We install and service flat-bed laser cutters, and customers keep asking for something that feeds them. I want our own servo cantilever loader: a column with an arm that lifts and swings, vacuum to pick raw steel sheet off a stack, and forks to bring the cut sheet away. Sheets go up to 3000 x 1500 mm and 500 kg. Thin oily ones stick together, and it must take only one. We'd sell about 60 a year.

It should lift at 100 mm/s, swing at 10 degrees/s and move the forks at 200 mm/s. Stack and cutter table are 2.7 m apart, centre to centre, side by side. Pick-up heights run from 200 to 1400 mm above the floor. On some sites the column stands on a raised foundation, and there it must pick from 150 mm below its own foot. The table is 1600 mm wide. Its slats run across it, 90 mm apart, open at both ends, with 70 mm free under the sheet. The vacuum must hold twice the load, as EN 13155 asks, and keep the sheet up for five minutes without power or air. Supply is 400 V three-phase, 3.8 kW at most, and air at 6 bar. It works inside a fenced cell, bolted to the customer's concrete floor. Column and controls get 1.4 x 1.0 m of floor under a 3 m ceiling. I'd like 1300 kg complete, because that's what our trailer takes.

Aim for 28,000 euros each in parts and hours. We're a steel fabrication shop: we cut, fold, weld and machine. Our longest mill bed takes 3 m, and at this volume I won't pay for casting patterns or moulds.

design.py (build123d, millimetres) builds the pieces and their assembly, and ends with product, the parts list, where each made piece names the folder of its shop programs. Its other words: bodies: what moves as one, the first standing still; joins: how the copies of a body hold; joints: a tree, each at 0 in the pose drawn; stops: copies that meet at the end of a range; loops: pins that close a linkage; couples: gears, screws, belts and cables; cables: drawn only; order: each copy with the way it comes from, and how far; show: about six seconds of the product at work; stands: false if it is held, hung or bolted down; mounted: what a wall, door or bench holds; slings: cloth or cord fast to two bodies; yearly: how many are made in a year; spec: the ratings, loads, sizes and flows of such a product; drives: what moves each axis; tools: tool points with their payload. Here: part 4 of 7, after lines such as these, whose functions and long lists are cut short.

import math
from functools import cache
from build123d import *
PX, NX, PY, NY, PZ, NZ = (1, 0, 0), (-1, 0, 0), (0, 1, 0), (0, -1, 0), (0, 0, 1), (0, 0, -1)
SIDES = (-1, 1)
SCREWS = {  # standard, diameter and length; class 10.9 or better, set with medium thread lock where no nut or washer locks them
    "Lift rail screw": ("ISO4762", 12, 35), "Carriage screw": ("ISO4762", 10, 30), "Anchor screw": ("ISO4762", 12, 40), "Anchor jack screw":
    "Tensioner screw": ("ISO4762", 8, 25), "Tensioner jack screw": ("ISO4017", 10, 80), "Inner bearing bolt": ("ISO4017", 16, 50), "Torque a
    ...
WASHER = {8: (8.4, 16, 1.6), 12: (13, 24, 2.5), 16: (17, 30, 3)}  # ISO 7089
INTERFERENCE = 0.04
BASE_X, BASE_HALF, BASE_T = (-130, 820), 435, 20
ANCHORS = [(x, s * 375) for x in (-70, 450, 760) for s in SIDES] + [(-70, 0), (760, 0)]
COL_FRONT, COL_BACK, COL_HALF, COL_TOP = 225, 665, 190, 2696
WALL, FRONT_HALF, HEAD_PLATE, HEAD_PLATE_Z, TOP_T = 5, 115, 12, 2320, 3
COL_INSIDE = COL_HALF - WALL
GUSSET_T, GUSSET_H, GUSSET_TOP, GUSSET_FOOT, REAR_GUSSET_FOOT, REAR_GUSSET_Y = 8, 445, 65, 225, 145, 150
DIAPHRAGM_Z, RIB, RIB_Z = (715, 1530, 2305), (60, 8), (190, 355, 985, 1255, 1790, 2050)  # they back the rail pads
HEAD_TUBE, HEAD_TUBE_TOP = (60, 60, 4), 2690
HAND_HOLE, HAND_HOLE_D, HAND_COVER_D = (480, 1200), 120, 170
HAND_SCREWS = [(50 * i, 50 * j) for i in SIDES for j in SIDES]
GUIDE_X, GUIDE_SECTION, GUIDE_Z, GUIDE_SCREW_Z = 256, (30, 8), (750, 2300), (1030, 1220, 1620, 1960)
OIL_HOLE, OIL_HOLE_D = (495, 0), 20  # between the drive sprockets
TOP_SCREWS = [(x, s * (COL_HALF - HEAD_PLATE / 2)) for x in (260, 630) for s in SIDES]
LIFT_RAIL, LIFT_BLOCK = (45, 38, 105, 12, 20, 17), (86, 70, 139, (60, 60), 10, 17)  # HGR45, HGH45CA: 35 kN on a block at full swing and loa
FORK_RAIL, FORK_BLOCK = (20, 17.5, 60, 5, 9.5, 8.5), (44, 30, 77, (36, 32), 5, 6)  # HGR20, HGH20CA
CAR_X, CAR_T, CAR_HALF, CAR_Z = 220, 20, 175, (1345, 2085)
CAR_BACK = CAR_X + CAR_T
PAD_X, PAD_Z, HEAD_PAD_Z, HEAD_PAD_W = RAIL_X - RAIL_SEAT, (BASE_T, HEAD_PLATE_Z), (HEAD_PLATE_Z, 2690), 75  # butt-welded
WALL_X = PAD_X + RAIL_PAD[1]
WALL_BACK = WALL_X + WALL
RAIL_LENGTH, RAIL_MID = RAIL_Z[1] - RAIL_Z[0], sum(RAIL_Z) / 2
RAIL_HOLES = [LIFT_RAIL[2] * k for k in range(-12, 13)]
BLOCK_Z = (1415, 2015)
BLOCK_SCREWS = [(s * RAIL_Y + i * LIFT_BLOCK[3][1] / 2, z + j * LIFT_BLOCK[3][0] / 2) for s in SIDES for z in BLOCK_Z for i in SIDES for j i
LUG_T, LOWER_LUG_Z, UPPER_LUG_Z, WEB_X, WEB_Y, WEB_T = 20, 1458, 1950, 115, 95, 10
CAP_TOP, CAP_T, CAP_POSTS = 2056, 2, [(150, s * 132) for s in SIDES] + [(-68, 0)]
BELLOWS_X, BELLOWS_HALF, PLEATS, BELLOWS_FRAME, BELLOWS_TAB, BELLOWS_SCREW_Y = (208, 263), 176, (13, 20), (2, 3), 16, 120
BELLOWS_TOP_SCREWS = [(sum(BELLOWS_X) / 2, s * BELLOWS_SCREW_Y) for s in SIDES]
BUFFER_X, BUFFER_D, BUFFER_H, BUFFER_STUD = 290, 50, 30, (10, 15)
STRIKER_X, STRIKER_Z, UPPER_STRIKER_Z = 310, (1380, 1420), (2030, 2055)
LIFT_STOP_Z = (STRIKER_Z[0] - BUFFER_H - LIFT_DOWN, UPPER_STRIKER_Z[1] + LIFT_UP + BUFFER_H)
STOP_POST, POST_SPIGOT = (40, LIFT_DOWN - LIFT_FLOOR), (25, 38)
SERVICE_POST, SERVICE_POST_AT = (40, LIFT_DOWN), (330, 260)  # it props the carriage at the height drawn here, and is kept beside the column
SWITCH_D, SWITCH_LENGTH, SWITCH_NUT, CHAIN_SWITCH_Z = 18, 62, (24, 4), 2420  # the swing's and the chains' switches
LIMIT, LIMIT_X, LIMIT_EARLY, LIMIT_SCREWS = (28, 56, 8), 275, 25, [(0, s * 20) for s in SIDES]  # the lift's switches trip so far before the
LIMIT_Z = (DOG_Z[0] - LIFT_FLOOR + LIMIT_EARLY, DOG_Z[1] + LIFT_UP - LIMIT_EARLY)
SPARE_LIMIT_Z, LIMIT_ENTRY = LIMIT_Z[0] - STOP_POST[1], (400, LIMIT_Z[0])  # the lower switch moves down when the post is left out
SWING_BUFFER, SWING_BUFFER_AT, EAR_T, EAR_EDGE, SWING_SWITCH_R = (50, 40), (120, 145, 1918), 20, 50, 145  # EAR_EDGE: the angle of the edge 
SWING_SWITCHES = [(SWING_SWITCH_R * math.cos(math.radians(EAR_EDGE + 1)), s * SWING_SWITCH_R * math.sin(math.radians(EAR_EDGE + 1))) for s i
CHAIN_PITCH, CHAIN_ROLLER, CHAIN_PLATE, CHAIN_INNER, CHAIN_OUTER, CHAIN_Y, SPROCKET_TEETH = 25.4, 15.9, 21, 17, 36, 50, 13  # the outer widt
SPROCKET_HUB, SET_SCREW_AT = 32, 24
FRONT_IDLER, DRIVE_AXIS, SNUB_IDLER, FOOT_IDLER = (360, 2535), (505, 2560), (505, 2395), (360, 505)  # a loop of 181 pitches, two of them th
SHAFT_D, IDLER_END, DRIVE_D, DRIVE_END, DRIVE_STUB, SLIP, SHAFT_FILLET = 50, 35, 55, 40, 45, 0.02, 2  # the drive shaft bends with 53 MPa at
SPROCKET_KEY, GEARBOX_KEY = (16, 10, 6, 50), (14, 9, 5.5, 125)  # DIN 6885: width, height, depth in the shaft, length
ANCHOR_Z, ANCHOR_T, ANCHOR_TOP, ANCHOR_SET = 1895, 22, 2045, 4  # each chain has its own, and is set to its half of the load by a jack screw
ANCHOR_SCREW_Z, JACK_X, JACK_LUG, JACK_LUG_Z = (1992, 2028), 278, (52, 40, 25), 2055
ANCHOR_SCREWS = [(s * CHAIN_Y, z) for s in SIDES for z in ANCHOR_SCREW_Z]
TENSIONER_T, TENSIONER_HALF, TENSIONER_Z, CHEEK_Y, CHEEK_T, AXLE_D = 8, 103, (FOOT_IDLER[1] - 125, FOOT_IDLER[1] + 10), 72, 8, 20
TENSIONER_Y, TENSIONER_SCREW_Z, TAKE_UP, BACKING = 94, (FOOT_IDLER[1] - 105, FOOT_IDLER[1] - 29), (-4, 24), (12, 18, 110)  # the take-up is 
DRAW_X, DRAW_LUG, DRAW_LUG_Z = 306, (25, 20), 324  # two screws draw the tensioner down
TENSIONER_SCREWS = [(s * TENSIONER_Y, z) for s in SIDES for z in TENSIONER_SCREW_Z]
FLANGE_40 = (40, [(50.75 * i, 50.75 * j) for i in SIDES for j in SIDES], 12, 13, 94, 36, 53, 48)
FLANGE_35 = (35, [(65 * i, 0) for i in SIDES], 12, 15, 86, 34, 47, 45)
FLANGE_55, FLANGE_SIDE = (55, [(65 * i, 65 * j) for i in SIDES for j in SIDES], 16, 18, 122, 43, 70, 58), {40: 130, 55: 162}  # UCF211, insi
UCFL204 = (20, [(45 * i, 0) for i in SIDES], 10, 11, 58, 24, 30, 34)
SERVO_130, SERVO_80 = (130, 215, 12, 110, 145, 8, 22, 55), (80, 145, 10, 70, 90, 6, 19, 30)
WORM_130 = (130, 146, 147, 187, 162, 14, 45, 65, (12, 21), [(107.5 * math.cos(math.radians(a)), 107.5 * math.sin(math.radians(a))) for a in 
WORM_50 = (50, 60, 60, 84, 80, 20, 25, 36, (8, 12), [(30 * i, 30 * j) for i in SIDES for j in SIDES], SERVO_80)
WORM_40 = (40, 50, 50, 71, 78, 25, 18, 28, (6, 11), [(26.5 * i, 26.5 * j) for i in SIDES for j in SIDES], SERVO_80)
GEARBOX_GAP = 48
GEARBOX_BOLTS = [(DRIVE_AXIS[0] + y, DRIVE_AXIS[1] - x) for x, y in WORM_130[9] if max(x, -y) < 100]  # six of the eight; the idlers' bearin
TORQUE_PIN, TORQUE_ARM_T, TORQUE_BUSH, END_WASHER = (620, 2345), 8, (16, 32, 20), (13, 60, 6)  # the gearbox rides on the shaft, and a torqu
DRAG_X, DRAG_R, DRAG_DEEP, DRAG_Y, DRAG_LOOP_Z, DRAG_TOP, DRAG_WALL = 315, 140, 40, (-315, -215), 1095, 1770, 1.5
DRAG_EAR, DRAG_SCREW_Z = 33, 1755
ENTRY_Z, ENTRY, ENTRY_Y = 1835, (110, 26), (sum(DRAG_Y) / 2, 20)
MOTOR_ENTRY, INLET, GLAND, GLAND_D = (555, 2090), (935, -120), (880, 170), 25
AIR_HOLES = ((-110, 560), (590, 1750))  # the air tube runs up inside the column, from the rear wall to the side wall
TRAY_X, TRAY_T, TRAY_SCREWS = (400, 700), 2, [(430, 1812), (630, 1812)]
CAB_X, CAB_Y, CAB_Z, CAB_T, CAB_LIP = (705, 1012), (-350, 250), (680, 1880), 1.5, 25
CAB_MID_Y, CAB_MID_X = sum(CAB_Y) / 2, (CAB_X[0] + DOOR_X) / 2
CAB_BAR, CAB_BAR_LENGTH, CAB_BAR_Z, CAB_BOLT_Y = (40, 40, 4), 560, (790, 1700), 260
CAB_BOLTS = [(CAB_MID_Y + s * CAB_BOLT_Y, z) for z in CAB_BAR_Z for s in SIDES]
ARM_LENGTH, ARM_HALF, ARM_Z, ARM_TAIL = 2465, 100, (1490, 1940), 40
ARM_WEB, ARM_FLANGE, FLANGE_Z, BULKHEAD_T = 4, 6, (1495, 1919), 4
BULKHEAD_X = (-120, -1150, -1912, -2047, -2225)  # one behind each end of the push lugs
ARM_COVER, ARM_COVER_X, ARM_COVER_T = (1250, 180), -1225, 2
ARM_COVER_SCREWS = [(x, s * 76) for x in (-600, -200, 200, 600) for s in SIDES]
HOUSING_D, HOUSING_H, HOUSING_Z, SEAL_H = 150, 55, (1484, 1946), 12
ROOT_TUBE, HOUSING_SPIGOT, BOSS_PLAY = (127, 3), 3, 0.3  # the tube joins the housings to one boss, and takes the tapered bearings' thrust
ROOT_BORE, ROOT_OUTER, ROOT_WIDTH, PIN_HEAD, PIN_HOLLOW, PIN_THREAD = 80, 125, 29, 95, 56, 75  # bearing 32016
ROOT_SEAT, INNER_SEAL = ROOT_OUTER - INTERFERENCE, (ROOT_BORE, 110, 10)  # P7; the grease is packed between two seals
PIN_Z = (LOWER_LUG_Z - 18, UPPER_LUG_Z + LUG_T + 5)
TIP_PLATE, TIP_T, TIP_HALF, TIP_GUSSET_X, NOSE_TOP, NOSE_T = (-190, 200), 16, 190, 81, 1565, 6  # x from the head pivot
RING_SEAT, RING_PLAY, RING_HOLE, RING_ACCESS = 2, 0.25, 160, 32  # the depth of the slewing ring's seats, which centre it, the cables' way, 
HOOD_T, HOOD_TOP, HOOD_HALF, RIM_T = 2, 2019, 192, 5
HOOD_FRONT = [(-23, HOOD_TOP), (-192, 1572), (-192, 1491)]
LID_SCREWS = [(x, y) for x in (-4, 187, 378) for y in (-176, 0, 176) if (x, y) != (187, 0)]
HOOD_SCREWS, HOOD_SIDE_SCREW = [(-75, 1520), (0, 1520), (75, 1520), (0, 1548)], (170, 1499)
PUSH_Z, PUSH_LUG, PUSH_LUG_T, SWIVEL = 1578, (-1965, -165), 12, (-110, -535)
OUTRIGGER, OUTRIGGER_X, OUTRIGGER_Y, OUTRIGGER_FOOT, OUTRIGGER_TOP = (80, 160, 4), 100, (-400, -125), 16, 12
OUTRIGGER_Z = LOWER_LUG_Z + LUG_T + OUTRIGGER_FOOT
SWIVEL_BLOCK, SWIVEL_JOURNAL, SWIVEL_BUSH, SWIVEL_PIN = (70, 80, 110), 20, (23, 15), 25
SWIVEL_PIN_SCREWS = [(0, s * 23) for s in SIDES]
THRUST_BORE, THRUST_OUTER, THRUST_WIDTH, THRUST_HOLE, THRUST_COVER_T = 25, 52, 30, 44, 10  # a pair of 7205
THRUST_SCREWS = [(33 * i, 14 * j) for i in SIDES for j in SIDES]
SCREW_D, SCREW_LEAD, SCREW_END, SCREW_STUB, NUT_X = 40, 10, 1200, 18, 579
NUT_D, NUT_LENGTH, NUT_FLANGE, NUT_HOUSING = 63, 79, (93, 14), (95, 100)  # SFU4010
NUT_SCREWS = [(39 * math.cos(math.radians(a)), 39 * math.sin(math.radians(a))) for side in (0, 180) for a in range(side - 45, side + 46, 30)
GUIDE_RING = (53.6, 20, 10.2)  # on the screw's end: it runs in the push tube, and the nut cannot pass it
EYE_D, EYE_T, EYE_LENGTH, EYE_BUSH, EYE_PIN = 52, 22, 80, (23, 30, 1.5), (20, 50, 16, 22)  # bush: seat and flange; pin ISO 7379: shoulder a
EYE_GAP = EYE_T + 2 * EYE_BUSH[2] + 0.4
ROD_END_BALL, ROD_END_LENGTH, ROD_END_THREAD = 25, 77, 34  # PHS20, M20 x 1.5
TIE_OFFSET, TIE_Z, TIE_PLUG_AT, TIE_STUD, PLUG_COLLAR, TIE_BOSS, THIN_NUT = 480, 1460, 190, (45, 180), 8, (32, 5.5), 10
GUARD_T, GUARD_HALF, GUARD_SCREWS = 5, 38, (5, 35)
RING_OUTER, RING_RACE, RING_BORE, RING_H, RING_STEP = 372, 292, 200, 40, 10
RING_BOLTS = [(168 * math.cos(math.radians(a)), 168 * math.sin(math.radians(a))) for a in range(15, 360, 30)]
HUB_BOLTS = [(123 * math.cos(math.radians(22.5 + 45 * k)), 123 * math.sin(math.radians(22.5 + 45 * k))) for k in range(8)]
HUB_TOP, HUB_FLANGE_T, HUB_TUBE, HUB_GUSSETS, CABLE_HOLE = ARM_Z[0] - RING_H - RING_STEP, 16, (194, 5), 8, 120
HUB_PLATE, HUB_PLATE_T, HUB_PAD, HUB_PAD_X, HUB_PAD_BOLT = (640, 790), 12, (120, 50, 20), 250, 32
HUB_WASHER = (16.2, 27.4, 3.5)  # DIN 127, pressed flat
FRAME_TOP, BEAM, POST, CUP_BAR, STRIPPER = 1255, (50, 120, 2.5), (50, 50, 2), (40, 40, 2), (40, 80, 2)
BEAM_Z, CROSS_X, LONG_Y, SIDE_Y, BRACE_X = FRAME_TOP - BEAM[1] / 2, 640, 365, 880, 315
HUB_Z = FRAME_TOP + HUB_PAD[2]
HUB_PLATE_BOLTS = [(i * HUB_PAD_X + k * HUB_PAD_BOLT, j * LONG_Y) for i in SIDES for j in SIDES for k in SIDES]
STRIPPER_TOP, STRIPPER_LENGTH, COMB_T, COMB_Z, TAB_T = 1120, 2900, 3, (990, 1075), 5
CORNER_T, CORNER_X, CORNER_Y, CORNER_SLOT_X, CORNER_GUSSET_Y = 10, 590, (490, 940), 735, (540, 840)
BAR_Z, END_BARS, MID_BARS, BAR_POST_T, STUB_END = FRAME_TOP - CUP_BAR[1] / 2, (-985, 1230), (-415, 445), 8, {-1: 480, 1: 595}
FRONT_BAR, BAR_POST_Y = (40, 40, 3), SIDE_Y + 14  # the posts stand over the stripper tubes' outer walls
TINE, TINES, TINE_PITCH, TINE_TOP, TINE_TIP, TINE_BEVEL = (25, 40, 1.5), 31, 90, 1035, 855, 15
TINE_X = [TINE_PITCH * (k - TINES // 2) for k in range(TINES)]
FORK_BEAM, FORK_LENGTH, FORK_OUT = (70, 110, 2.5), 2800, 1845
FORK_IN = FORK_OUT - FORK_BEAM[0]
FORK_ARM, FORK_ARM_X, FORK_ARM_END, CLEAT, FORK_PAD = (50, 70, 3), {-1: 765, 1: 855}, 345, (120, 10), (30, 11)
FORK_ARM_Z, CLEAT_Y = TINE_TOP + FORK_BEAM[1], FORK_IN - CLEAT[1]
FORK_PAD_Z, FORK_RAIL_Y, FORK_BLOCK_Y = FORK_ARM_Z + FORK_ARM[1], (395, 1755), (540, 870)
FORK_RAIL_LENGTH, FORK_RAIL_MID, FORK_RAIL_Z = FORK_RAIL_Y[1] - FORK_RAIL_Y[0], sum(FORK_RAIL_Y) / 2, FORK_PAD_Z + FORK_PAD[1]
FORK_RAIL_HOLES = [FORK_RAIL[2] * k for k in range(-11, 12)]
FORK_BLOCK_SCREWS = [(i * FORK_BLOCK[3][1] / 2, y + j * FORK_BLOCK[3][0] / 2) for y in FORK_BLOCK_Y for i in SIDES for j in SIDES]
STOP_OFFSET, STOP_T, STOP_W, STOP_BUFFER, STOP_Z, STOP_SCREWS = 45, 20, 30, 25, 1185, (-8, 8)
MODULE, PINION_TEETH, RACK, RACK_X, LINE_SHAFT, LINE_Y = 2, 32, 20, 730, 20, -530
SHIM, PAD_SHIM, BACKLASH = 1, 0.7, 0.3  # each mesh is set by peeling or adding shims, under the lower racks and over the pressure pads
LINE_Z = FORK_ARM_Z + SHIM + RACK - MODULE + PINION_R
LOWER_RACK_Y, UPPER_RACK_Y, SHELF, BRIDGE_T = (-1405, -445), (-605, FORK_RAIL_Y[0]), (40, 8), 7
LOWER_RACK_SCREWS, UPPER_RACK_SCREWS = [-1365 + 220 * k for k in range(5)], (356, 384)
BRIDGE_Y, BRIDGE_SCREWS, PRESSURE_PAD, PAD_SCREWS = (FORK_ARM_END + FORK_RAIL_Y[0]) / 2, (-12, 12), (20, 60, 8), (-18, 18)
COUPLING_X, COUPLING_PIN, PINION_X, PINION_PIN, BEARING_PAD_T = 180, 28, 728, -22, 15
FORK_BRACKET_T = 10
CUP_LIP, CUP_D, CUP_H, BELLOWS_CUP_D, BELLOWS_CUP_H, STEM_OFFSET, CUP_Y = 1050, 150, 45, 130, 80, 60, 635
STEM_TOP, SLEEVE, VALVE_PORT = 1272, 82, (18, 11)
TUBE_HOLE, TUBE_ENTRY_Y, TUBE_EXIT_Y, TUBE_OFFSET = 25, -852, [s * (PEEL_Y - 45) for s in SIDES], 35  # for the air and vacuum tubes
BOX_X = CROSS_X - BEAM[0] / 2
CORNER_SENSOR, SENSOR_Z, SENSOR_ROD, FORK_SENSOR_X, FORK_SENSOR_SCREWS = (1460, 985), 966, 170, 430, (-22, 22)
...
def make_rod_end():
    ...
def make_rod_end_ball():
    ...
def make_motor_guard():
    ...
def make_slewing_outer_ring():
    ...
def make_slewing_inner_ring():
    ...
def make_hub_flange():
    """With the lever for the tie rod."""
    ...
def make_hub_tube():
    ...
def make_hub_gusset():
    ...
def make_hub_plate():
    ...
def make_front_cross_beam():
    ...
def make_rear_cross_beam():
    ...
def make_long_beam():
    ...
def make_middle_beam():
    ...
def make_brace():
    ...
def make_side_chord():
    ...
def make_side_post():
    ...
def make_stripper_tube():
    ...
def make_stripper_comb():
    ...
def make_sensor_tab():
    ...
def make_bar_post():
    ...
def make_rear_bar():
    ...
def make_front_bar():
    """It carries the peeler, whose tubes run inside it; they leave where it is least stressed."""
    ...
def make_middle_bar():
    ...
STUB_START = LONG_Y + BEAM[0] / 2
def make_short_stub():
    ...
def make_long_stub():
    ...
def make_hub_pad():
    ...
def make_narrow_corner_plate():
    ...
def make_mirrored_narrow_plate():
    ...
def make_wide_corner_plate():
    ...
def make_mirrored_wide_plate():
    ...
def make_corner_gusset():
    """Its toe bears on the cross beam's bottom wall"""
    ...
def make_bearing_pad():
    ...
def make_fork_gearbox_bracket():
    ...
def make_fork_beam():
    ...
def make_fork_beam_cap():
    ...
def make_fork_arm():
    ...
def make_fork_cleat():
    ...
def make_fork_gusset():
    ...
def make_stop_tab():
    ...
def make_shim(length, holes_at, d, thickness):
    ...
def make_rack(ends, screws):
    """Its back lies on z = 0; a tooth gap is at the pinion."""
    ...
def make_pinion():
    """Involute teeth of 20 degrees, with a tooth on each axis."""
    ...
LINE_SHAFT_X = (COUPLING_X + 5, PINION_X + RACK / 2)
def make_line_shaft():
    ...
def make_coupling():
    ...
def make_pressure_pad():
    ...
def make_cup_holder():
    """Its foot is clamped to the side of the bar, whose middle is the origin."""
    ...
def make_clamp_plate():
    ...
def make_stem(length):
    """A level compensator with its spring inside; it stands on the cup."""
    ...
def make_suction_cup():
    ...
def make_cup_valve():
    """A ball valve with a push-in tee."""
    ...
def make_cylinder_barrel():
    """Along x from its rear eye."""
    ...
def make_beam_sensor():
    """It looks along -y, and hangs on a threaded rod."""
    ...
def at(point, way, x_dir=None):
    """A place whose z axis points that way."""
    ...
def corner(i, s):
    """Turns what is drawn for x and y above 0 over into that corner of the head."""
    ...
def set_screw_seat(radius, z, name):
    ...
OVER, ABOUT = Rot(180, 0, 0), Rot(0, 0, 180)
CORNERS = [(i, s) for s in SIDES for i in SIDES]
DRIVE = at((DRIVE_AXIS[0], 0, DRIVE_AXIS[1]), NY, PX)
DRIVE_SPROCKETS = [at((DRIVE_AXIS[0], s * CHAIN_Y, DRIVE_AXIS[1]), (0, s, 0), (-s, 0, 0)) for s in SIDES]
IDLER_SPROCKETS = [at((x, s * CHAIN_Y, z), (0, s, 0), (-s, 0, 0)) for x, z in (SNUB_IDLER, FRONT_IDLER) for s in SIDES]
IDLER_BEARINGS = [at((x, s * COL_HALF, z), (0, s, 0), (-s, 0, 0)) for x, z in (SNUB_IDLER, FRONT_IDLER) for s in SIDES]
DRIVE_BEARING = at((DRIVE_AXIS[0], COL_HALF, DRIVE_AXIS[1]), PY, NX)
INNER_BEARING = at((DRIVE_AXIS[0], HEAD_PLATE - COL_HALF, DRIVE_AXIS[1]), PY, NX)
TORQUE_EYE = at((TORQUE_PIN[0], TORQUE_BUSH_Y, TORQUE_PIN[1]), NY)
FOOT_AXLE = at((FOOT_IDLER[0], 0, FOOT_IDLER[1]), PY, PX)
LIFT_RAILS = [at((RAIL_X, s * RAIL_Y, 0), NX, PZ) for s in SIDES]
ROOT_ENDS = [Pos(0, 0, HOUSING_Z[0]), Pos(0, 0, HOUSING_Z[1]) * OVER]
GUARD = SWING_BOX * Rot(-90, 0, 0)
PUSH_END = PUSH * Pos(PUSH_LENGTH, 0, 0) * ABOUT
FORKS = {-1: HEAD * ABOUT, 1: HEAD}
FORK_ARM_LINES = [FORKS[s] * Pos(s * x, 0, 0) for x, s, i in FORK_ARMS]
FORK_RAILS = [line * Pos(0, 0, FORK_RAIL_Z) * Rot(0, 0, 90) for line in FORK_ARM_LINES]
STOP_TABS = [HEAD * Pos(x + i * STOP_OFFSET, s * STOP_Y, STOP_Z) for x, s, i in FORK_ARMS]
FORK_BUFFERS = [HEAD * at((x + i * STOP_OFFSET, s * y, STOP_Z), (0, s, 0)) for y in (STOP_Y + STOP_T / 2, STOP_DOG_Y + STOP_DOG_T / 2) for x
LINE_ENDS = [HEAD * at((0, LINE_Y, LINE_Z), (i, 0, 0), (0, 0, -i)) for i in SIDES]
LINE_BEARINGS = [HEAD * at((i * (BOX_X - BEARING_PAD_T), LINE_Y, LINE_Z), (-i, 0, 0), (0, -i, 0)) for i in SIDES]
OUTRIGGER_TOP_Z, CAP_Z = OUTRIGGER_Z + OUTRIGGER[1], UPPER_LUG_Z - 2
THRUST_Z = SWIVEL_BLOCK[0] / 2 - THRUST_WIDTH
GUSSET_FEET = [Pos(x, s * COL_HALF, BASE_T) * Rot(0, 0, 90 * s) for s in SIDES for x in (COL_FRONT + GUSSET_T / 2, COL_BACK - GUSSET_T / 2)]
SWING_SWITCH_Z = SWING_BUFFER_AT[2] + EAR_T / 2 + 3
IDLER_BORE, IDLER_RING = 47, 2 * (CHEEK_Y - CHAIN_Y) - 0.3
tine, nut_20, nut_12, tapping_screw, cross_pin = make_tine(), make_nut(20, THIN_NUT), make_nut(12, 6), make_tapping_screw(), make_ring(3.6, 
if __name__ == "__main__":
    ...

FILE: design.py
    chain, sprocket, lift_block, fork_block = make_lift_chain(), make_sprocket(SHAFT_D), make_rail_block(LIFT_RAIL, LIFT_BLOCK), make_rail_block(FORK_RAIL, FORK_BLOCK)
    holder, stem, cup, valve, hub_gusset = make_cup_holder(), make_stem(STEM_TOP - CUP_LIP - CUP_H), make_suction_cup(), make_cup_valve(), make_hub_gusset()
    clamp_plate, pinion, lower_rack, upper_rack = make_clamp_plate(), make_pinion(), make_rack(LOWER_RACK_Y, LOWER_RACK_SCREWS), make_rack(UPPER_RACK_Y, UPPER_RACK_SCREWS)
    lift_rail, fork_rail = make_rail(LIFT_RAIL, RAIL_LENGTH, RAIL_HOLES), make_rail(FORK_RAIL, FORK_RAIL_LENGTH, FORK_RAIL_HOLES)
    stator, barrel, grommet, rod_end, beam_sensor, anchor, side_post = make_servo_stator(SERVO_80), make_cylinder_barrel(), make_grommet(CAB_T), make_rod_end(), make_beam_sensor(), make_anchor(), make_side_post()
    switch_nut = make_lock_nut(SWITCH_D, *SWITCH_NUT)
    assembly = Compound(children=[
        Pos() * make_base_plate(),  # Base plate-1
        Pos(WALL_X, 0, 0) * make_front_wall(),  # Front wall-1
        Pos(COL_BACK - WALL, 0, 0) * make_rear_wall(),  # Rear wall-1
        Pos(0, WALL / 2 - COL_HALF, 0) * make_motor_side_wall(),  # Motor side wall-1
        Pos(0, COL_HALF - WALL / 2, 0) * make_hand_hole_wall(),  # Hand hole wall-1
        Pos(0, HEAD_PLATE / 2 - COL_HALF, 0) * make_gearbox_plate(),  # Gearbox plate-1
        Pos(0, COL_HALF - HEAD_PLATE / 2, 0) * make_bearing_plate(),  # Bearing plate-1
        *[Pos(WALL_X, 0, z) * make_diaphragm() for z in DIAPHRAGM_Z],  # Diaphragm
        *[Pos(WALL_X, 0, z) * make_wall_rib() for z in RIB_Z],  # Wall rib
        Pos(WALL_BACK + HEAD_TUBE[0] / 2, 0, HEAD_TUBE_TOP - HEAD_TUBE[1] / 2) * make_head_tube(),  # Head tube-1
        *[Pos(WALL_BACK, s * TENSIONER_Y, sum(TENSIONER_SCREW_Z) / 2) * make_backing_bar() for s in SIDES],  # Backing bar
        GUSSET_FEET[0] * make_stepped_gusset(),  # Stepped gusset-1
        *[place * make_foot_gusset() for place in GUSSET_FEET[1:]],  # Foot gusset
        *[Pos(COL_BACK, s * REAR_GUSSET_Y, BASE_T) * make_rear_gusset() for s in SIDES],  # Rear gusset
        Pos() * make_mirrored_rail_pad(),  # Mirrored rail pad-1
        Pos() * make_rail_pad(),  # Rail pad-1
        *[place * make_head_pad() for place in (Pos(0, 0, sum(HEAD_PAD_Z)) * OVER, Pos())],  # Head pad
        Pos(BUFFER_X, 0, LIFT_STOP_Z[0]) * make_lower_stop(),  # Lower stop-1
        Pos(BUFFER_X, 0, LIFT_STOP_Z[0]) * make_stop_post(),  # Stop post-1
        Pos(*SERVICE_POST_AT, BASE_T) * make_post_socket(),  # Post socket-1
        Pos(*SERVICE_POST_AT, LIFT_STOP_Z[0]) * make_service_post(),  # Service post-1
        Pos(*SERVICE_POST_AT, BASE_T) * set_screw_seat((POST_SPIGOT[0] - 0.1) / 2, 20, "Post set screw") * make_screw("Post set screw"),  # Post set screw-1
        Pos(BUFFER_X, 0, LIFT_STOP_Z[1]) * make_upper_stop(),  # Upper stop-1
        *[Pos(DRAW_X, s * CHAIN_Y, DRAW_LUG_Z) * make_wall_lug() for s in SIDES],  # Wall lug
        at((TORQUE_PIN[0], -COL_HALF, TORQUE_PIN[1]), NY) * make_torque_boss(),  # Torque boss-1
        *[Pos(COL_BACK + CAB_BAR[0] / 2, CAB_MID_Y, z) * make_cabinet_bar() for z in CAB_BAR_Z],  # Cabinet bar
        *[at((CAB_X[0], y, z), PX) * make_rivet_nut(8) for y, z in CAB_BOLTS],  # Cabinet rivet nut
        Pos(DRAG_X + DRAG_R, DRAG_Y[1], DRAG_SCREW_Z) * make_drag_chain_foot(),  # Drag chain foot-1
        *[Pos(x, y, BASE_T) * anchor for x, y in ANCHORS],  # Floor anchor
        *[rail * Pos(RAIL_MID, 0, 0) * lift_rail for rail in LIFT_RAILS],  # Lift rail
        *[rail * Pos(RAIL_MID + z, 0, LIFT_RAIL[1] - LIFT_RAIL[5]) * make_screw("Lift rail screw") for rail in LIFT_RAILS for z in RAIL_HOLES],  # Lift rail screw
        *[at((BUFFER_X, 0, z), NZ) * make_buffer(BUFFER_D, BUFFER_H, *BUFFER_STUD) for z in (STRIKER_Z[0], LIFT_STOP_Z[1])],  # Lift buffer
        *[at((LIMIT_X, -COL_HALF, z), NY, PX) * make_limit_switch() for z in LIMIT_Z],  # Limit switch
        *[at((x, -COL_HALF - LIMIT[2], z), NY) * make_screw("Limit switch screw") for level in LIMIT_Z for x, z in around((LIMIT_X, level), LIMIT_SCREWS)],  # Limit switch screw
        *[at((x, y, SWING_SWITCH_Z), NZ) * make_swing_switch() for x, y in SWING_SWITCHES],  # Swing switch
        *[at((WALL_X, s * CHAIN_Y, CHAIN_SWITCH_Z), NX, PZ) * make_chain_switch() for s in SIDES],  # Chain switch
        *[at((WALL_BACK, s * CHAIN_Y, CHAIN_SWITCH_Z), PX) * switch_nut for s in SIDES],  # Switch nut
        *[Pos(x, y, UPPER_LUG_Z + LUG_T) * switch_nut for x, y in SWING_SWITCHES],  # Switch nut
        *[Pos(GUIDE_X, s * (COL_INSIDE - GUIDE_SECTION[1] / 2), 0) * make_bellows_guide() for s in SIDES],  # Bellows guide
        *[at((GUIDE_X, s * COL_HALF, z), (0, s, 0)) * make_screw("Guide screw") for s in SIDES for z in GUIDE_SCREW_Z],  # Guide screw
        Pos(0, 0, COL_TOP) * make_top_plate(),  # Top plate-1

        *[Pos(x, y, COL_TOP + TOP_T) * make_screw("Top plate screw") for x, y in TOP_SCREWS],  # Top plate screw
        Pos(*OIL_HOLE, COL_TOP + TOP_T) * make_hole_plug(OIL_HOLE_D, TOP_T),  # Oil hole plug-1
        Pos(HAND_HOLE[0], COL_HALF + 1, HAND_HOLE[1]) * make_hand_hole_cover(),  # Hand hole cover-1
        *[at((x, COL_HALF + 2, z), PY) * make_screw("Hand hole screw") for x, z in around(HAND_HOLE, HAND_SCREWS)],  # Hand hole screw
        Pos() * make_cable_tray(),  # Cable tray-1
        *[at((x, -COL_HALF - TRAY_T, z), NY) * make_screw("Tray screw") for x, z in TRAY_SCREWS],  # Tray screw
        at((COL_BACK, ENTRY_Y[1], ENTRY_Z), NX, PY) * make_grommet(WALL),  # Column grommet-1
        at((MOTOR_ENTRY[0], -COL_HALF, MOTOR_ENTRY[1]), PY, PX) * make_grommet(WALL),  # Column grommet-2
        *[place * make_round_grommet(TUBE_HOLE, WALL) for place in (at((COL_BACK, *AIR_HOLES[0]), NX), *[at((x, -COL_HALF, z), PY) for x, z in (AIR_HOLES[1], LIMIT_ENTRY)])],  # Wall grommet
        Pos(0, 0, CAR_Z[1]) * make_bellows(COL_TOP - CAR_Z[1], False),  # Upper bellows-1
        Pos(0, 0, CAR_Z[0]) * OVER * make_bellows(CAR_Z[0] - GUIDE_Z[0] + BELLOWS_FRAME[1], True),  # Lower bellows-1
        *[Pos(x, y, COL_TOP + TOP_T) * make_screw("Bellows top screw") for x, y in BELLOWS_TOP_SCREWS],  # Bellows top screw
        *[at((CAR_X - 2, s * BELLOWS_SCREW_Y, z), NX) * make_screw("Bellows screw") for z in (CAR_Z[0] + BELLOWS_TAB / 2, CAR_Z[1] - BELLOWS_TAB / 2) for s in SIDES],  # Bellows screw
        Pos(DRAG_X, DRAG_Y[1], DRAG_LOOP_Z) * make_drag_chain(),  # Drag chain-1
        *[at((DRAG_X + s * DRAG_R + k * DRAG_EAR, DRAG_Y[1] - DRAG_WALL, DRAG_SCREW_Z), NY) * make_screw("Drag chain screw") for s in SIDES for k in SIDES],  # Drag chain screw

        DRIVE * make_drive_shaft(),  # Drive shaft-1
        *[DRIVE * at((0, top - key[2], z), PY, PZ) * make_key(key) for key, z, top in DRIVE_KEYS[:2]],  # Sprocket key
        *[DRIVE * at((0, top - key[2], z), PY, PZ) * make_key(key) for key, z, top in DRIVE_KEYS[2:]],  # Gearbox key
        *[place * make_sprocket(DRIVE_D, SPROCKET_KEY) for place in DRIVE_SPROCKETS],  # Drive sprocket
        *[place * set_screw_seat(DRIVE_D / 2 + SPROCKET_KEY[1] - SPROCKET_KEY[2], SET_SCREW_AT, "Key set screw") * make_screw("Key set screw") for place in DRIVE_SPROCKETS],  # Key set screw
        *[at((x, 0, z), PY) * make_idler_shaft() for x, z in (SNUB_IDLER, FRONT_IDLER)],  # Idler shaft
        *[place * sprocket for place in IDLER_SPROCKETS],  # Idler sprocket
        *[place * set_screw_seat((SHAFT_D - SLIP) / 2, SET_SCREW_AT, "Idler set screw") * make_screw("Idler set screw") for place in IDLER_SPROCKETS],  # Idler set screw
        *[place * make_bearing_housing(FLANGE_35) for place in IDLER_BEARINGS],  # Idler bearing housing
        *[place * make_bearing_insert(FLANGE_35) for place in IDLER_BEARINGS],  # Idler bearing insert
        DRIVE_BEARING * make_bearing_housing(FLANGE_40),  # Drive bearing housing-1
        DRIVE_BEARING * make_bearing_insert(FLANGE_40),  # Drive bearing insert-1
        *[place * Pos(x, y, FLANGE_35[3]) * make_screw("Bearing bolt") for place in IDLER_BEARINGS for x, y in FLANGE_35[1]],  # Bearing bolt
        *[DRIVE_BEARING * Pos(x, y, FLANGE_40[3]) * make_screw("Bearing bolt") for x, y in FLANGE_40[1]],  # Bearing bolt
        *[place * set_screw_seat((IDLER_END - SLIP) / 2, FLANGE_35[7] - 5, "Bearing set screw") * make_screw("Bearing set screw") for place in IDLER_BEARINGS],  # Bearing set screw
        DRIVE_BEARING * set_screw_seat((DRIVE_END - SLIP) / 2, FLANGE_40[7] - 5, "Bearing set screw") * make_screw("Bearing set screw"),  # Bearing set screw-5
        INNER_BEARING * make_bearing_housing(FLANGE_55),  # Inner bearing housing-1
        INNER_BEARING * make_bearing_insert(FLANGE_55),  # Inner bearing insert-1
        INNER_BEARING * set_screw_seat((DRIVE_D - SLIP) / 2, FLANGE_55[7] - 5, "Bearing set screw") * make_screw("Bearing set screw"),  # Bearing set screw-6
        *[INNER_BEARING * at((x, y, -HEAD_PLATE), NZ) * make_screw("Inner bearing bolt") for x, y in FLANGE_55[1]],  # Inner bearing bolt
        *[INNER_BEARING * Pos(x, y, FLANGE_55[3]) * make_nut(16, 14.8) for x, y in FLANGE_55[1]],  # Inner bearing nut
        LIFT_BOX * make_worm_case(WORM_130, ribbed=True),  # Lift gearbox case-1
        LIFT_BOX * make_worm_wheel(WORM_130, DRIVE_STUB, GEARBOX_KEY),  # Lift worm wheel-1
        LIFT_MOTOR * make_worm(WORM_130),  # Lift worm-1
        Pos(DRIVE_AXIS[0], TORQUE_ARM_T / 2 - COL_HALF - GEARBOX_GAP, DRIVE_AXIS[1]) * make_torque_arm(),  # Torque arm-1
        TORQUE_EYE * make_ring(TORQUE_BUSH[0] + 0.1, TORQUE_BUSH[1] + INTERFERENCE, TORQUE_BUSH[2]),  # Torque bush-1
        TORQUE_EYE * Pos(0, 0, TORQUE_BUSH[2]) * make_ring(*WASHER[16]),  # Torque arm washer-1
        TORQUE_EYE * Pos(0, 0, TORQUE_BUSH[2] + WASHER[16][2]) * make_screw("Torque arm bolt"),  # Torque arm bolt-1
        DRIVE * Pos(0, 0, HUB_END) * make_end_washer(),  # End washer-1
        DRIVE * Pos(0, 0, HUB_END + END_WASHER[2]) * make_screw("Shaft end screw"),  # Shaft end screw-1
        *[at((x, TORQUE_ARM_T - COL_HALF - GEARBOX_GAP, z), PY) * make_screw("Lift gearbox bolt") for x, z in GEARBOX_BOLTS],  # Lift gearbox bolt
        LIFT_MOTOR * make_servo_stator(SERVO_130),  # Lift motor stator-1
        LIFT_MOTOR * make_servo_rotor(SERVO_130),  # Lift motor rotor-1
        *[LIFT_MOTOR * at(p, NZ) * make_screw("Lift motor screw") for p in motor_bolts(SERVO_130, -SERVO_130[2])],  # Lift motor screw
        Pos(WALL_X - TENSIONER_T, 0, 0) * make_tensioner_plate(),  # Tensioner plate-1
        *[Pos(FOOT_IDLER[0], s * (CHEEK_Y + CHEEK_T / 2), FOOT_IDLER[1]) * make_tensioner_cheek() for s in SIDES],  # Tensioner cheek
        FOOT_AXLE * make_tensioner_axle(),  # Tensioner axle-1
        FOOT_AXLE * Pos(0, 0, 0.3 + CHEEK_Y - 2 * CHAIN_Y) * make_idler_spacer(),  # Idler spacer-1
        *[FOOT_AXLE * Pos(0, 0, s * CHAIN_Y) * make_sprocket(IDLER_BORE, hub=CHAIN_OUTER / 2) for s in SIDES],  # Foot sprocket
        *[FOOT_AXLE * Pos(0, 0, s * CHAIN_Y - IDLER_RING / 2) * make_ring(AXLE_D, IDLER_BORE - 0.1, IDLER_RING) for s in SIDES],  # Foot sprocket bearing
        *[FOOT_AXLE * Rot(0, 0, -90) * set_screw_seat((AXLE_D - SLIP) / 2, s * (CHEEK_Y + CHEEK_T / 2), "Axle set screw") * make_screw("Axle set screw") for s in SIDES],  # Axle set screw
        *[at((WALL_X - TENSIONER_T, y, z), NX) * make_ring(*WASHER[8]) for y, z in TENSIONER_SCREWS],  # Tensioner washer
        *[at((WALL_X - TENSIONER_T - WASHER[8][2], y, z), NX) * make_screw("Tensioner screw") for y, z in TENSIONER_SCREWS],  # Tensioner screw
        *[Pos(DRAW_X, s * CHAIN_Y, TENSIONER_Z[0]) * make_tensioner_lug() for s in SIDES],  # Tensioner lug
        *[at((DRAW_X, s * CHAIN_Y, DRAW_LUG_Z), NZ) * make_screw("Tensioner jack screw") for s in SIDES],  # Tensioner jack screw
        *[Pos(0, s * CHAIN_Y, 0) * chain for s in SIDES],  # Lift chain

        Pos(CAR_X, 0, 0) * make_carriage_plate(),  # Carriage plate-1
        Pos(0, 0, LOWER_LUG_Z) * make_lower_lug(),  # Lower lug-1
        Pos(0, 0, UPPER_LUG_Z) * make_upper_lug(),  # Upper lug-1
        *[Pos(0, s * WEB_Y, 0) * make_carriage_web() for s in SIDES],  # Carriage web
        Pos(WEB_X, 0, 0) * make_carriage_face(),  # Carriage face-1
        Pos() * make_striker(),  # Striker-1
        Pos() * make_upper_striker(),  # Upper striker-1
        Pos() * make_switch_dog(),  # Switch dog-1
        *[Pos(JACK_X, s * CHAIN_Y, JACK_LUG_Z) * make_jack_lug() for s in SIDES],  # Jack lug
        *[at((CAR_X, s * SWING_BUFFER_AT[1], SWING_BUFFER_AT[2]), NX) * make_swing_stop() for s in SIDES],  # Swing stop
        *[at((SWING_BUFFER_AT[0] + SWING_BUFFER[1], s * SWING_BUFFER_AT[1], SWING_BUFFER_AT[2]), NX) * make_buffer(*SWING_BUFFER, *BUFFER_STUD) for s in SIDES],  # Swing buffer
        *[Pos(x, y, UPPER_LUG_Z + LUG_T) * make_cap_post() for x, y in CAP_POSTS],  # Cap post
        Pos(0, 0, LOWER_LUG_Z + LUG_T) * make_outrigger_foot(),  # Outrigger foot-1
        Pos(OUTRIGGER_X, sum(OUTRIGGER_Y) / 2, OUTRIGGER_Z + OUTRIGGER[1] / 2) * make_outrigger_tube(),  # Outrigger tube-1
        Pos(OUTRIGGER_X - OUTRIGGER[0] / 2, OUTRIGGER_Y[1] + 4, OUTRIGGER_Z) * make_outrigger_web(),  # Outrigger web-1
        Pos(0, 0, OUTRIGGER_TOP_Z) * make_outrigger_top(),  # Outrigger top-1
        Pos(DRAG_X - DRAG_R, DRAG_Y[1] + 4, 0) * make_drag_chain_post(),  # Drag chain post-1
        Pos(*SWIVEL, OUTRIGGER_Z) * make_lower_swivel_pin(),  # Lower swivel pin-1
        Pos(*SWIVEL, OUTRIGGER_TOP_Z + OUTRIGGER_TOP) * OVER * make_upper_swivel_pin(),  # Upper swivel pin-1
        *[Pos(x, y, OUTRIGGER_TOP_Z + OUTRIGGER_TOP + 8) * make_screw("Swivel pin screw") for x, y in around(SWIVEL, SWIVEL_PIN_SCREWS)],  # Swivel pin screw
        *[rail * Pos(z, 0, 0) * lift_block for z in BLOCK_Z for rail in LIFT_RAILS],  # Lift block
        *[at((CAR_X, y, z), NX) * make_screw("Carriage screw") for y, z in BLOCK_SCREWS],  # Carriage screw
        *[Pos(CAR_BACK, s * CHAIN_Y, ANCHOR_Z) * make_chain_anchor() for s in SIDES],  # Chain anchor
        *[at((CAR_X, y, z), NX) * make_ring(*WASHER[12]) for y, z in ANCHOR_SCREWS],  # Anchor washer
        *[at((CAR_X - WASHER[12][2], y, z), NX) * make_screw("Anchor screw") for y, z in ANCHOR_SCREWS],  # Anchor screw
        *[Pos(JACK_X, s * CHAIN_Y, ANCHOR_TOP + SCREWS["Anchor jack screw"][2]) * make_screw("Anchor jack screw") for s in SIDES],  # Anchor jack screw
        *[Pos(JACK_X, s * CHAIN_Y, JACK_LUG_Z + JACK_LUG[2]) * nut_12 for s in SIDES],  # Anchor jack nut
        Pos(0, 0, CAP_Z) * make_cap_skirt(),  # Cap skirt-1
        Pos(0, 0, CAP_TOP) * make_cap_lid(),  # Cap lid-1
        *[Pos(x, y, CAP_TOP + CAP_T) * make_screw("Cap screw") for x, y in CAP_POSTS],  # Cap screw

        Pos(0, 0, PIN_Z[0]) * make_root_pin(),  # Root pin-1
        Pos(0, 0, LOWER_LUG_Z + LUG_T) * make_root_spacer(),  # Root spacer-1
        Pos(0, 0, LOWER_LUG_Z - 14) * make_slotted_nut(PIN_THREAD, 98, 14),  # Root nut-1
        *[end * make_root_housing() for end in ROOT_ENDS],  # Root housing
        ROOT_ENDS[0] * Pos(0, 0, HOUSING_H) * make_root_tube(),  # Root tube-1
        *[end * Pos(0, 0, SEAL_H + 1) * make_bearing_cone() for end in ROOT_ENDS],  # Root bearing cone
        *[end * Pos(0, 0, SEAL_H + 1) * make_bearing_cup() for end in ROOT_ENDS],  # Root bearing cup
        *[end * make_lip_seal(PIN_HEAD, ROOT_SEAT, SEAL_H) for end in ROOT_ENDS],  # Root seal
        *[end * Pos(0, 0, HOUSING_H + HOUSING_SPIGOT) * OVER * make_lip_seal(*INNER_SEAL) for end in ROOT_ENDS],  # Inner seal
        *[ARM * Pos(0, s * (ARM_HALF - ARM_WEB / 2), 0) * make_arm_web() for s in SIDES],  # Arm web
        ARM * Pos(0, 0, FLANGE_Z[0]) * make_bottom_flange(),  # Bottom flange-1
        ARM * Pos(0, 0, FLANGE_Z[1]) * make_top_flange(),  # Top flange-1
        *[ARM * Pos(x, 0, FLANGE_Z[0] + ARM_FLANGE) * make_bulkhead() for x in BULKHEAD_X],  # Bulkhead
        TIP * Pos(0, 0, ARM_Z[0] - RING_SEAT) * make_tip_plate(),  # Tip plate-1
        *[TIP * Pos(i * TIP_GUSSET_X, s * ARM_HALF, ARM_Z[0] + TIP_T) * Rot(0, 0, 90 * s) * make_tip_gusset() for i, s in CORNERS],  # Tip gusset
        TIP * Pos(TIP_PLATE[0], 0, 0) * make_nose_plate(),  # Nose plate-1
        *[ARM * Pos(*PUSH_LUG, PUSH_Z - PUSH_LUG_T / 2 + s * (EYE_GAP + PUSH_LUG_T) / 2) * make_push_lug() for s in SIDES],  # Push lug
        *[ARM * at((0, 0, SWING_BUFFER_AT[2]), (0, 0, s), PX) * make_stop_ear() for s in SIDES],  # Stop ear
        ARM * Pos(ARM_COVER_X, 0, FLANGE_Z[1] + ARM_FLANGE) * make_arm_cover(),  # Arm cover-1
        *[ARM * Pos(ARM_COVER_X + x, y, FLANGE_Z[1] + ARM_FLANGE + ARM_COVER_T) * make_screw("Arm cover screw") for x, y in ARM_COVER_SCREWS],  # Arm cover screw
        *[TIP * Pos(0, s * (HOOD_HALF - HOOD_T / 2), 0) * make_hood_side() for s in SIDES],  # Hood side
        TIP * make_hood_front(),  # Hood front-1
        TIP * make_hood_rear(),  # Hood rear-1
        TIP * Pos(0, 0, HOOD_TOP - RIM_T) * make_hood_rim(),  # Hood rim-1
        TIP * Pos(0, 0, HOOD_TOP) * make_hood_lid(),  # Hood lid-1
        *[TIP * at((HOOD_FRONT[2][0], y, z), NX) * make_screw("Hood screw") for y, z in HOOD_SCREWS],  # Hood screw
        *[TIP * at((HOOD_SIDE_SCREW[0], s * HOOD_HALF, HOOD_SIDE_SCREW[1]), (0, s, 0)) * make_screw("Hood side screw") for s in SIDES],  # Hood side screw
        *[TIP * Pos(x, y, HOOD_TOP + HOOD_T) * make_screw("Lid screw") for x, y in LID_SCREWS],  # Lid screw

        SPINDLE * make_swivel_block(),  # Swivel block-1
        *[SPINDLE * at((0, s * SWIVEL_BLOCK[2] / 2, 0), (0, -s, 0)) * make_ring(SWIVEL_JOURNAL, SWIVEL_BUSH[0] + INTERFERENCE, SWIVEL_BUSH[1]) for s in SIDES],  # Swivel bush
        SPINDLE * Pos(0, 0, THRUST_Z) * make_ring(39, THRUST_OUTER, THRUST_WIDTH),  # Thrust bearing outer ring-1
        SPINDLE * Pos(0, 0, THRUST_Z) * make_ring(THRUST_BORE, 38.9, THRUST_WIDTH),  # Thrust bearing inner ring-1
        SPINDLE * Pos(0, 0, THRUST_Z - 9) * make_slotted_nut(THRUST_BORE, 38, 9),  # Thrust nut-1
        SPINDLE * Pos(0, 0, SWIVEL_BLOCK[0] / 2) * make_thrust_cover(),  # Thrust cover-1
        *[SPINDLE * Pos(x, y, SWIVEL_BLOCK[0] / 2 + THRUST_COVER_T) * make_screw("Thrust cover screw") for x, y in THRUST_SCREWS],  # Thrust cover screw
        SPINDLE * make_ball_screw(),  # Ball screw-1
        SPINDLE * Pos(0, 0, NUT_X) * make_ball_nut(),  # Ball nut-1
        SPINDLE * Pos(0, 0, SCREW_END) * make_guide_ring(),  # Guide ring-1
        SPINDLE * Pos(0, 0, SCREW_END + GUIDE_RING[1]) * make_screw("Guide ring screw"),  # Guide ring screw-1
        SPINDLE * Pos(0, 0, NUT_X) * make_nut_housing(),  # Nut housing-1
        *[SPINDLE * at((x, y, NUT_X - NUT_FLANGE[1]), NZ) * make_screw("Ball nut screw") for x, y in NUT_SCREWS],  # Ball nut screw
        SPINDLE * Pos(0, 0, PUSH_TUBE_X[0]) * make_push_tube(),  # Push tube-1
        SPINDLE * Pos(0, 0, PUSH_TUBE_X[1]) * make_push_plug(),  # Push plug-1
        PUSH_END * make_push_eye(),  # Push eye-1
        *[PUSH_END * at((0, 0, s * EYE_T / 2), (0, 0, s)) * make_flanged_bush(EYE_PIN[0], EYE_BUSH, 10) for s in SIDES],  # Eye bush
        SWING_BOX * make_worm_case(WORM_40, guard=GUARD_SCREWS),  # Swing gearbox case-1
        SWING_BOX * make_worm_wheel(WORM_40, SCREW_STUB, SCREW_KEY),  # Swing worm wheel-1
        SWING_MOTOR * make_worm(WORM_40),  # Swing worm-1
        *[SPINDLE * Pos(x, y, SWIVEL_BLOCK[0] / 2 + THRUST_COVER_T) * make_screw("Swing gearbox screw") for x, y in WORM_40[9]],  # Swing gearbox screw
        *[motor * stator for motor in (SWING_MOTOR, FORK_MOTOR)],  # Motor stator
        *[motor * make_servo_rotor(SERVO_80) for motor in (SWING_MOTOR, FORK_MOTOR)],  # Motor rotor
        *[motor * at(p, NZ) * make_screw("Motor screw") for motor in (SWING_MOTOR, FORK_MOTOR) for p in motor_bolts(SERVO_80, -SERVO_80[2])],  # Motor screw
        GUARD * make_motor_guard(),  # Motor guard-1
        *[GUARD * Pos(x, 0, WORM_40[2] + GUARD_T) * make_screw("Guard screw") for x in GUARD_SCREWS],  # Guard screw
        *[end * rod_end for end in TIE_ENDS],  # Rod end
        *[end * make_rod_end_ball() for end in TIE_ENDS],  # Rod end ball
        *[end * at((ROD_END_LENGTH, 0, 0), PX) * nut_20 for end in TIE_ENDS],  # Rod end nut
        PUSH_END * Pos(0, 0, EYE_GAP / 2 + PUSH_LUG_T) * make_shoulder_screw(*EYE_PIN),  # Push bolt-1
        PUSH_END * at((0, 0, EYE_GAP / 2 + PUSH_LUG_T - EYE_PIN[1]), NZ) * make_nut(16, 14.8, 4.8),  # Push nut-1
        TIE_ENDS[0] * at((TIE_PLUG_AT + PLUG_COLLAR, 0, 0), PX) * make_tie_tube(),  # Tie tube-1
        *[end * at((TIE_PLUG_AT, 0, 0), PX) * make_tie_plug() for end in TIE_ENDS],  # Tie plug
        *[end * at((TIE_STUD[0], 0, 0), PX) * make_pin(20, TIE_STUD[1]) for end in TIE_ENDS],  # Tie stud
        *[end * at((TIE_PLUG_AT, 0, 0), NX) * nut_20 for end in TIE_ENDS],  # Tie plug nut
        *[end * at((0, 0, -s * ROD_END_BALL / 2), (0, 0, -s)) * make_tie_boss() for s, end in zip(SIDES, TIE_ENDS)],  # Tie boss
        *[end * at((0, 0, s * ROD_END_BALL / 2), (0, 0, s)) * make_screw("Tie bolt") for s, end in zip(SIDES, TIE_ENDS)],  # Tie bolt

        TIP * Pos(0, 0, HUB_TOP) * make_slewing_outer_ring(),  # Slewing outer ring-1
        HEAD * Pos(0, 0, HUB_TOP) * make_slewing_inner_ring(),  # Slewing inner ring-1
        *[TIP * Pos(x, y, ARM_Z[0] + TIP_T) * make_screw("Outer ring screw") for x, y in RING_BOLTS],  # Outer ring screw
        *[HEAD * Pos(x, y, HUB_TOP + RING_H - 16) * make_screw("Inner ring screw") for x, y in HUB_BOLTS],  # Inner ring screw
        HEAD * Pos(0, 0, HUB_TOP - HUB_FLANGE_T) * make_hub_flange(),  # Hub flange-1
        HEAD * Pos(0, 0, HUB_Z + HUB_PLATE_T) * make_hub_tube(),  # Hub tube-1
        *[HEAD * Rot(0, 0, 360 * k / HUB_GUSSETS) * Pos(HUB_TUBE[0] / 2, 0, HUB_Z + HUB_PLATE_T) * hub_gusset for k in range(HUB_GUSSETS)],  # Hub gusset
        HEAD * Pos(0, 0, HUB_Z) * make_hub_plate(),  # Hub plate-1
        *[HEAD * Pos(x, y, HUB_Z + HUB_PLATE_T) * make_ring(*HUB_WASHER) for x, y in HUB_PLATE_BOLTS],  # Hub lock washer
        *[HEAD * Pos(x, y, HUB_Z + HUB_PLATE_T + HUB_WASHER[2]) * make_screw("Hub bolt") for x, y in HUB_PLATE_BOLTS],  # Hub bolt
        *[HEAD * Pos(i * HUB_PAD_X, s * LONG_Y, FRAME_TOP) * make_hub_pad() for i, s in CORNERS],  # Hub pad
        HEAD * Pos(-CROSS_X, 0, BEAM_Z) * make_front_cross_beam(),  # Front cross beam-1
        HEAD * Pos(CROSS_X, 0, BEAM_Z) * make_rear_cross_beam(),  # Rear cross beam-1
        *[HEAD * Pos(0, s * LONG_Y, BEAM_Z) * make_long_beam() for s in SIDES],  # Long beam
        HEAD * Pos(0, (SIDE_Y + LONG_Y) / 2, BEAM_Z) * make_middle_beam(),  # Middle beam-1
        *[HEAD * Pos(i * BRACE_X, 0, FRAME_TOP - POST[1] / 2) * make_brace() for i in SIDES],  # Brace
        *[HEAD * Pos(0, s * SIDE_Y, FRAME_TOP - POST[1] / 2) * make_side_chord() for s in SIDES],  # Side chord
        *[HEAD * Pos(x, s * SIDE_Y, (FRAME_TOP - POST[1] + STRIPPER_TOP) / 2) * side_post for s in SIDES for x in (-CROSS_X, 0, CROSS_X)],  # Side post
        *[HEAD * Pos(0, s * SIDE_Y, STRIPPER_TOP - STRIPPER[1] / 2) * make_stripper_tube() for s in SIDES],  # Stripper tube
        *[HEAD * Pos(0, s * (SIDE_Y + (STRIPPER[0] + COMB_T) / 2), COMB_Z[0]) * make_stripper_comb() for s in SIDES],  # Stripper comb
        *[corner(i, s) * Pos(CORNER_SENSOR[0], SIDE_Y, i * s * (STRIPPER_TOP + TAB_T / 2)) * make_sensor_tab() for i, s in CORNERS],  # Sensor tab
        *[HEAD * Pos(x, s * BAR_POST_Y, STRIPPER_TOP) * make_bar_post() for s in SIDES for x in END_BARS],  # Bar post
        HEAD * Pos(END_BARS[0], 0, BAR_Z) * make_front_bar(),  # Front bar-1
        *[HEAD * at((END_BARS[0], y, BAR_Z), way) * Pos(0, 0, -FRONT_BAR[1] / 2) * make_round_grommet(TUBE_HOLE, FRONT_BAR[2]) for y, way in zip((TUBE_ENTRY_Y, *TUBE_EXIT_Y), (PZ, NX, NX))],  # Bar grommet
        HEAD * Pos(END_BARS[1], 0, BAR_Z) * make_rear_bar(),  # Rear bar-1
        *[HEAD * Pos(x, 0, BAR_Z) * make_middle_bar() for x in MID_BARS],  # Middle bar
        *[HEAD * Pos(x, -(STUB_START + STUB_END[-1]) / 2, BAR_Z) * make_short_stub() for x in MID_BARS],  # Short stub
        *[HEAD * Pos(x, (STUB_START + STUB_END[1]) / 2, BAR_Z) * make_long_stub() for x in MID_BARS],  # Long stub
        FORKS[-1] * Pos(0, 0, FRAME_TOP) * make_narrow_corner_plate(),  # Narrow corner plate-1
        FORKS[-1] * Pos(0, 0, FRAME_TOP) * make_mirrored_narrow_plate(),  # Mirrored narrow plate-1

        FORKS[1] * Pos(0, 0, FRAME_TOP) * make_mirrored_wide_plate(),  # Mirrored wide plate-1
        FORKS[1] * Pos(0, 0, FRAME_TOP) * make_wide_corner_plate(),  # Wide corner plate-1
        *[HEAD * at((i * (CROSS_X + BEAM[0] / 2), y, FRAME_TOP), NZ, (i, 0, 0)) * make_corner_gusset() for i in SIDES for y in CORNER_GUSSET_Y],  # Corner gusset
        *[HEAD * Pos(i * (BOX_X - BEARING_PAD_T / 2), LINE_Y, LINE_Z) * make_bearing_pad() for i in SIDES],  # Bearing pad
        HEAD * Pos(WORM_50[4] / 2, LINE_Y, LINE_Z) * make_fork_gearbox_bracket(),  # Fork gearbox bracket-1

        FORK_BOX * make_worm_case(WORM_50),  # Fork gearbox case-1
        FORK_BOX * make_worm_wheel(WORM_50),  # Fork worm wheel-1
        FORK_MOTOR * make_worm(WORM_50),  # Fork worm-1
        *[FORK_BOX * at((x, y, -WORM_50[4] / 2 - FORK_BRACKET_T), NZ) * make_screw("Fork gearbox screw") for x, y in WORM_50[9]],  # Fork gearbox screw
        *[end * Pos(0, 0, COUPLING_X) * make_coupling() for end in LINE_ENDS],  # Coupling
        *[end * Pos(0, 0, LINE_SHAFT_X[0]) * make_line_shaft() for end in LINE_ENDS],  # Line shaft
        *[end * Pos(0, 0, PINION_X) * pinion for end in LINE_ENDS],  # Pinion
        *[end * at((0, -20, x), PY) * cross_pin for x in (COUPLING_X - COUPLING_PIN, COUPLING_X + COUPLING_PIN, PINION_X + PINION_PIN) for end in LINE_ENDS],  # Cross pin
        *[place * make_bearing_housing(UCFL204) for place in LINE_BEARINGS],  # Line bearing housing
        *[place * make_bearing_insert(UCFL204) for place in LINE_BEARINGS],  # Line bearing insert
        *[place * Pos(x, y, UCFL204[3]) * make_screw("Line bearing bolt") for place in LINE_BEARINGS for x, y in UCFL204[1]],  # Line bearing bolt
        *[place * set_screw_seat((LINE_SHAFT - SLIP) / 2, UCFL204[7] - 5, "Line set screw") * make_screw("Line set screw") for place in LINE_BEARINGS],  # Line set screw
        *[rail * Pos(y, 0, 0) * fork_block for rail in FORK_RAILS for y in FORK_BLOCK_Y],  # Fork block
        *[line * Pos(x, y, FRAME_TOP + CORNER_T) * make_screw("Fork block screw") for line in FORK_ARM_LINES for x, y in FORK_BLOCK_SCREWS],  # Fork block screw
        *[tab * make_stop_tab() for tab in STOP_TABS],  # Stop tab
        *[tab * Pos(x, 0, FRAME_TOP + CORNER_T - STOP_Z) * make_screw("Stop screw") for tab in STOP_TABS for x in STOP_SCREWS],  # Stop screw
        *[place * make_buffer(STOP_BUFFER, STOP_BUFFER, 6, 10) for place in FORK_BUFFERS],  # Fork buffer
        *[HEAD * Pos(i * RACK_X, LINE_Y, FRAME_TOP - PAD_SHIM) * make_shim(PRESSURE_PAD[1], PAD_SCREWS, 5, PAD_SHIM) for i in SIDES],  # Pad shim
        *[HEAD * Pos(i * RACK_X, LINE_Y, FRAME_TOP - PAD_SHIM) * make_pressure_pad() for i in SIDES],  # Pressure pad
        *[HEAD * Pos(i * RACK_X, LINE_Y + y, FRAME_TOP + CORNER_T) * make_screw("Pressure pad screw") for i in SIDES for y in PAD_SCREWS],  # Pressure pad screw

        *[FORKS[s] * Pos(0, (FORK_IN + FORK_OUT) / 2, TINE_TOP + FORK_BEAM[1] / 2) * make_fork_beam() for s in SIDES],  # Fork beam
        *[FORKS[s] * at((s * i * FORK_LENGTH / 2, (FORK_IN + FORK_OUT) / 2, TINE_TOP + FORK_BEAM[1] / 2), (s * i, 0, 0), PY) * make_fork_beam_cap() for i, s in CORNERS],  # Fork beam cap
        *[FORKS[s] * Pos(x, (TINE_TIP + FORK_OUT) / 2, TINE_TOP - TINE[1] / 2) * tine for s in SIDES for x in TINE_X],  # Tine
        *[line * Pos(0, CLEAT_Y + CLEAT[1] / 2, FORK_ARM_Z) * make_fork_cleat() for line in FORK_ARM_LINES],  # Fork cleat
        *[line * Pos(0, FORK_IN, FORK_ARM_Z) * Rot(0, 0, 90) * make_fork_gusset() for line in FORK_ARM_LINES],  # Fork gusset
        *[line * Pos(0, (FORK_ARM_END + CLEAT_Y) / 2, FORK_ARM_Z + FORK_ARM[1] / 2) * make_fork_arm() for line in FORK_ARM_LINES],  # Fork arm
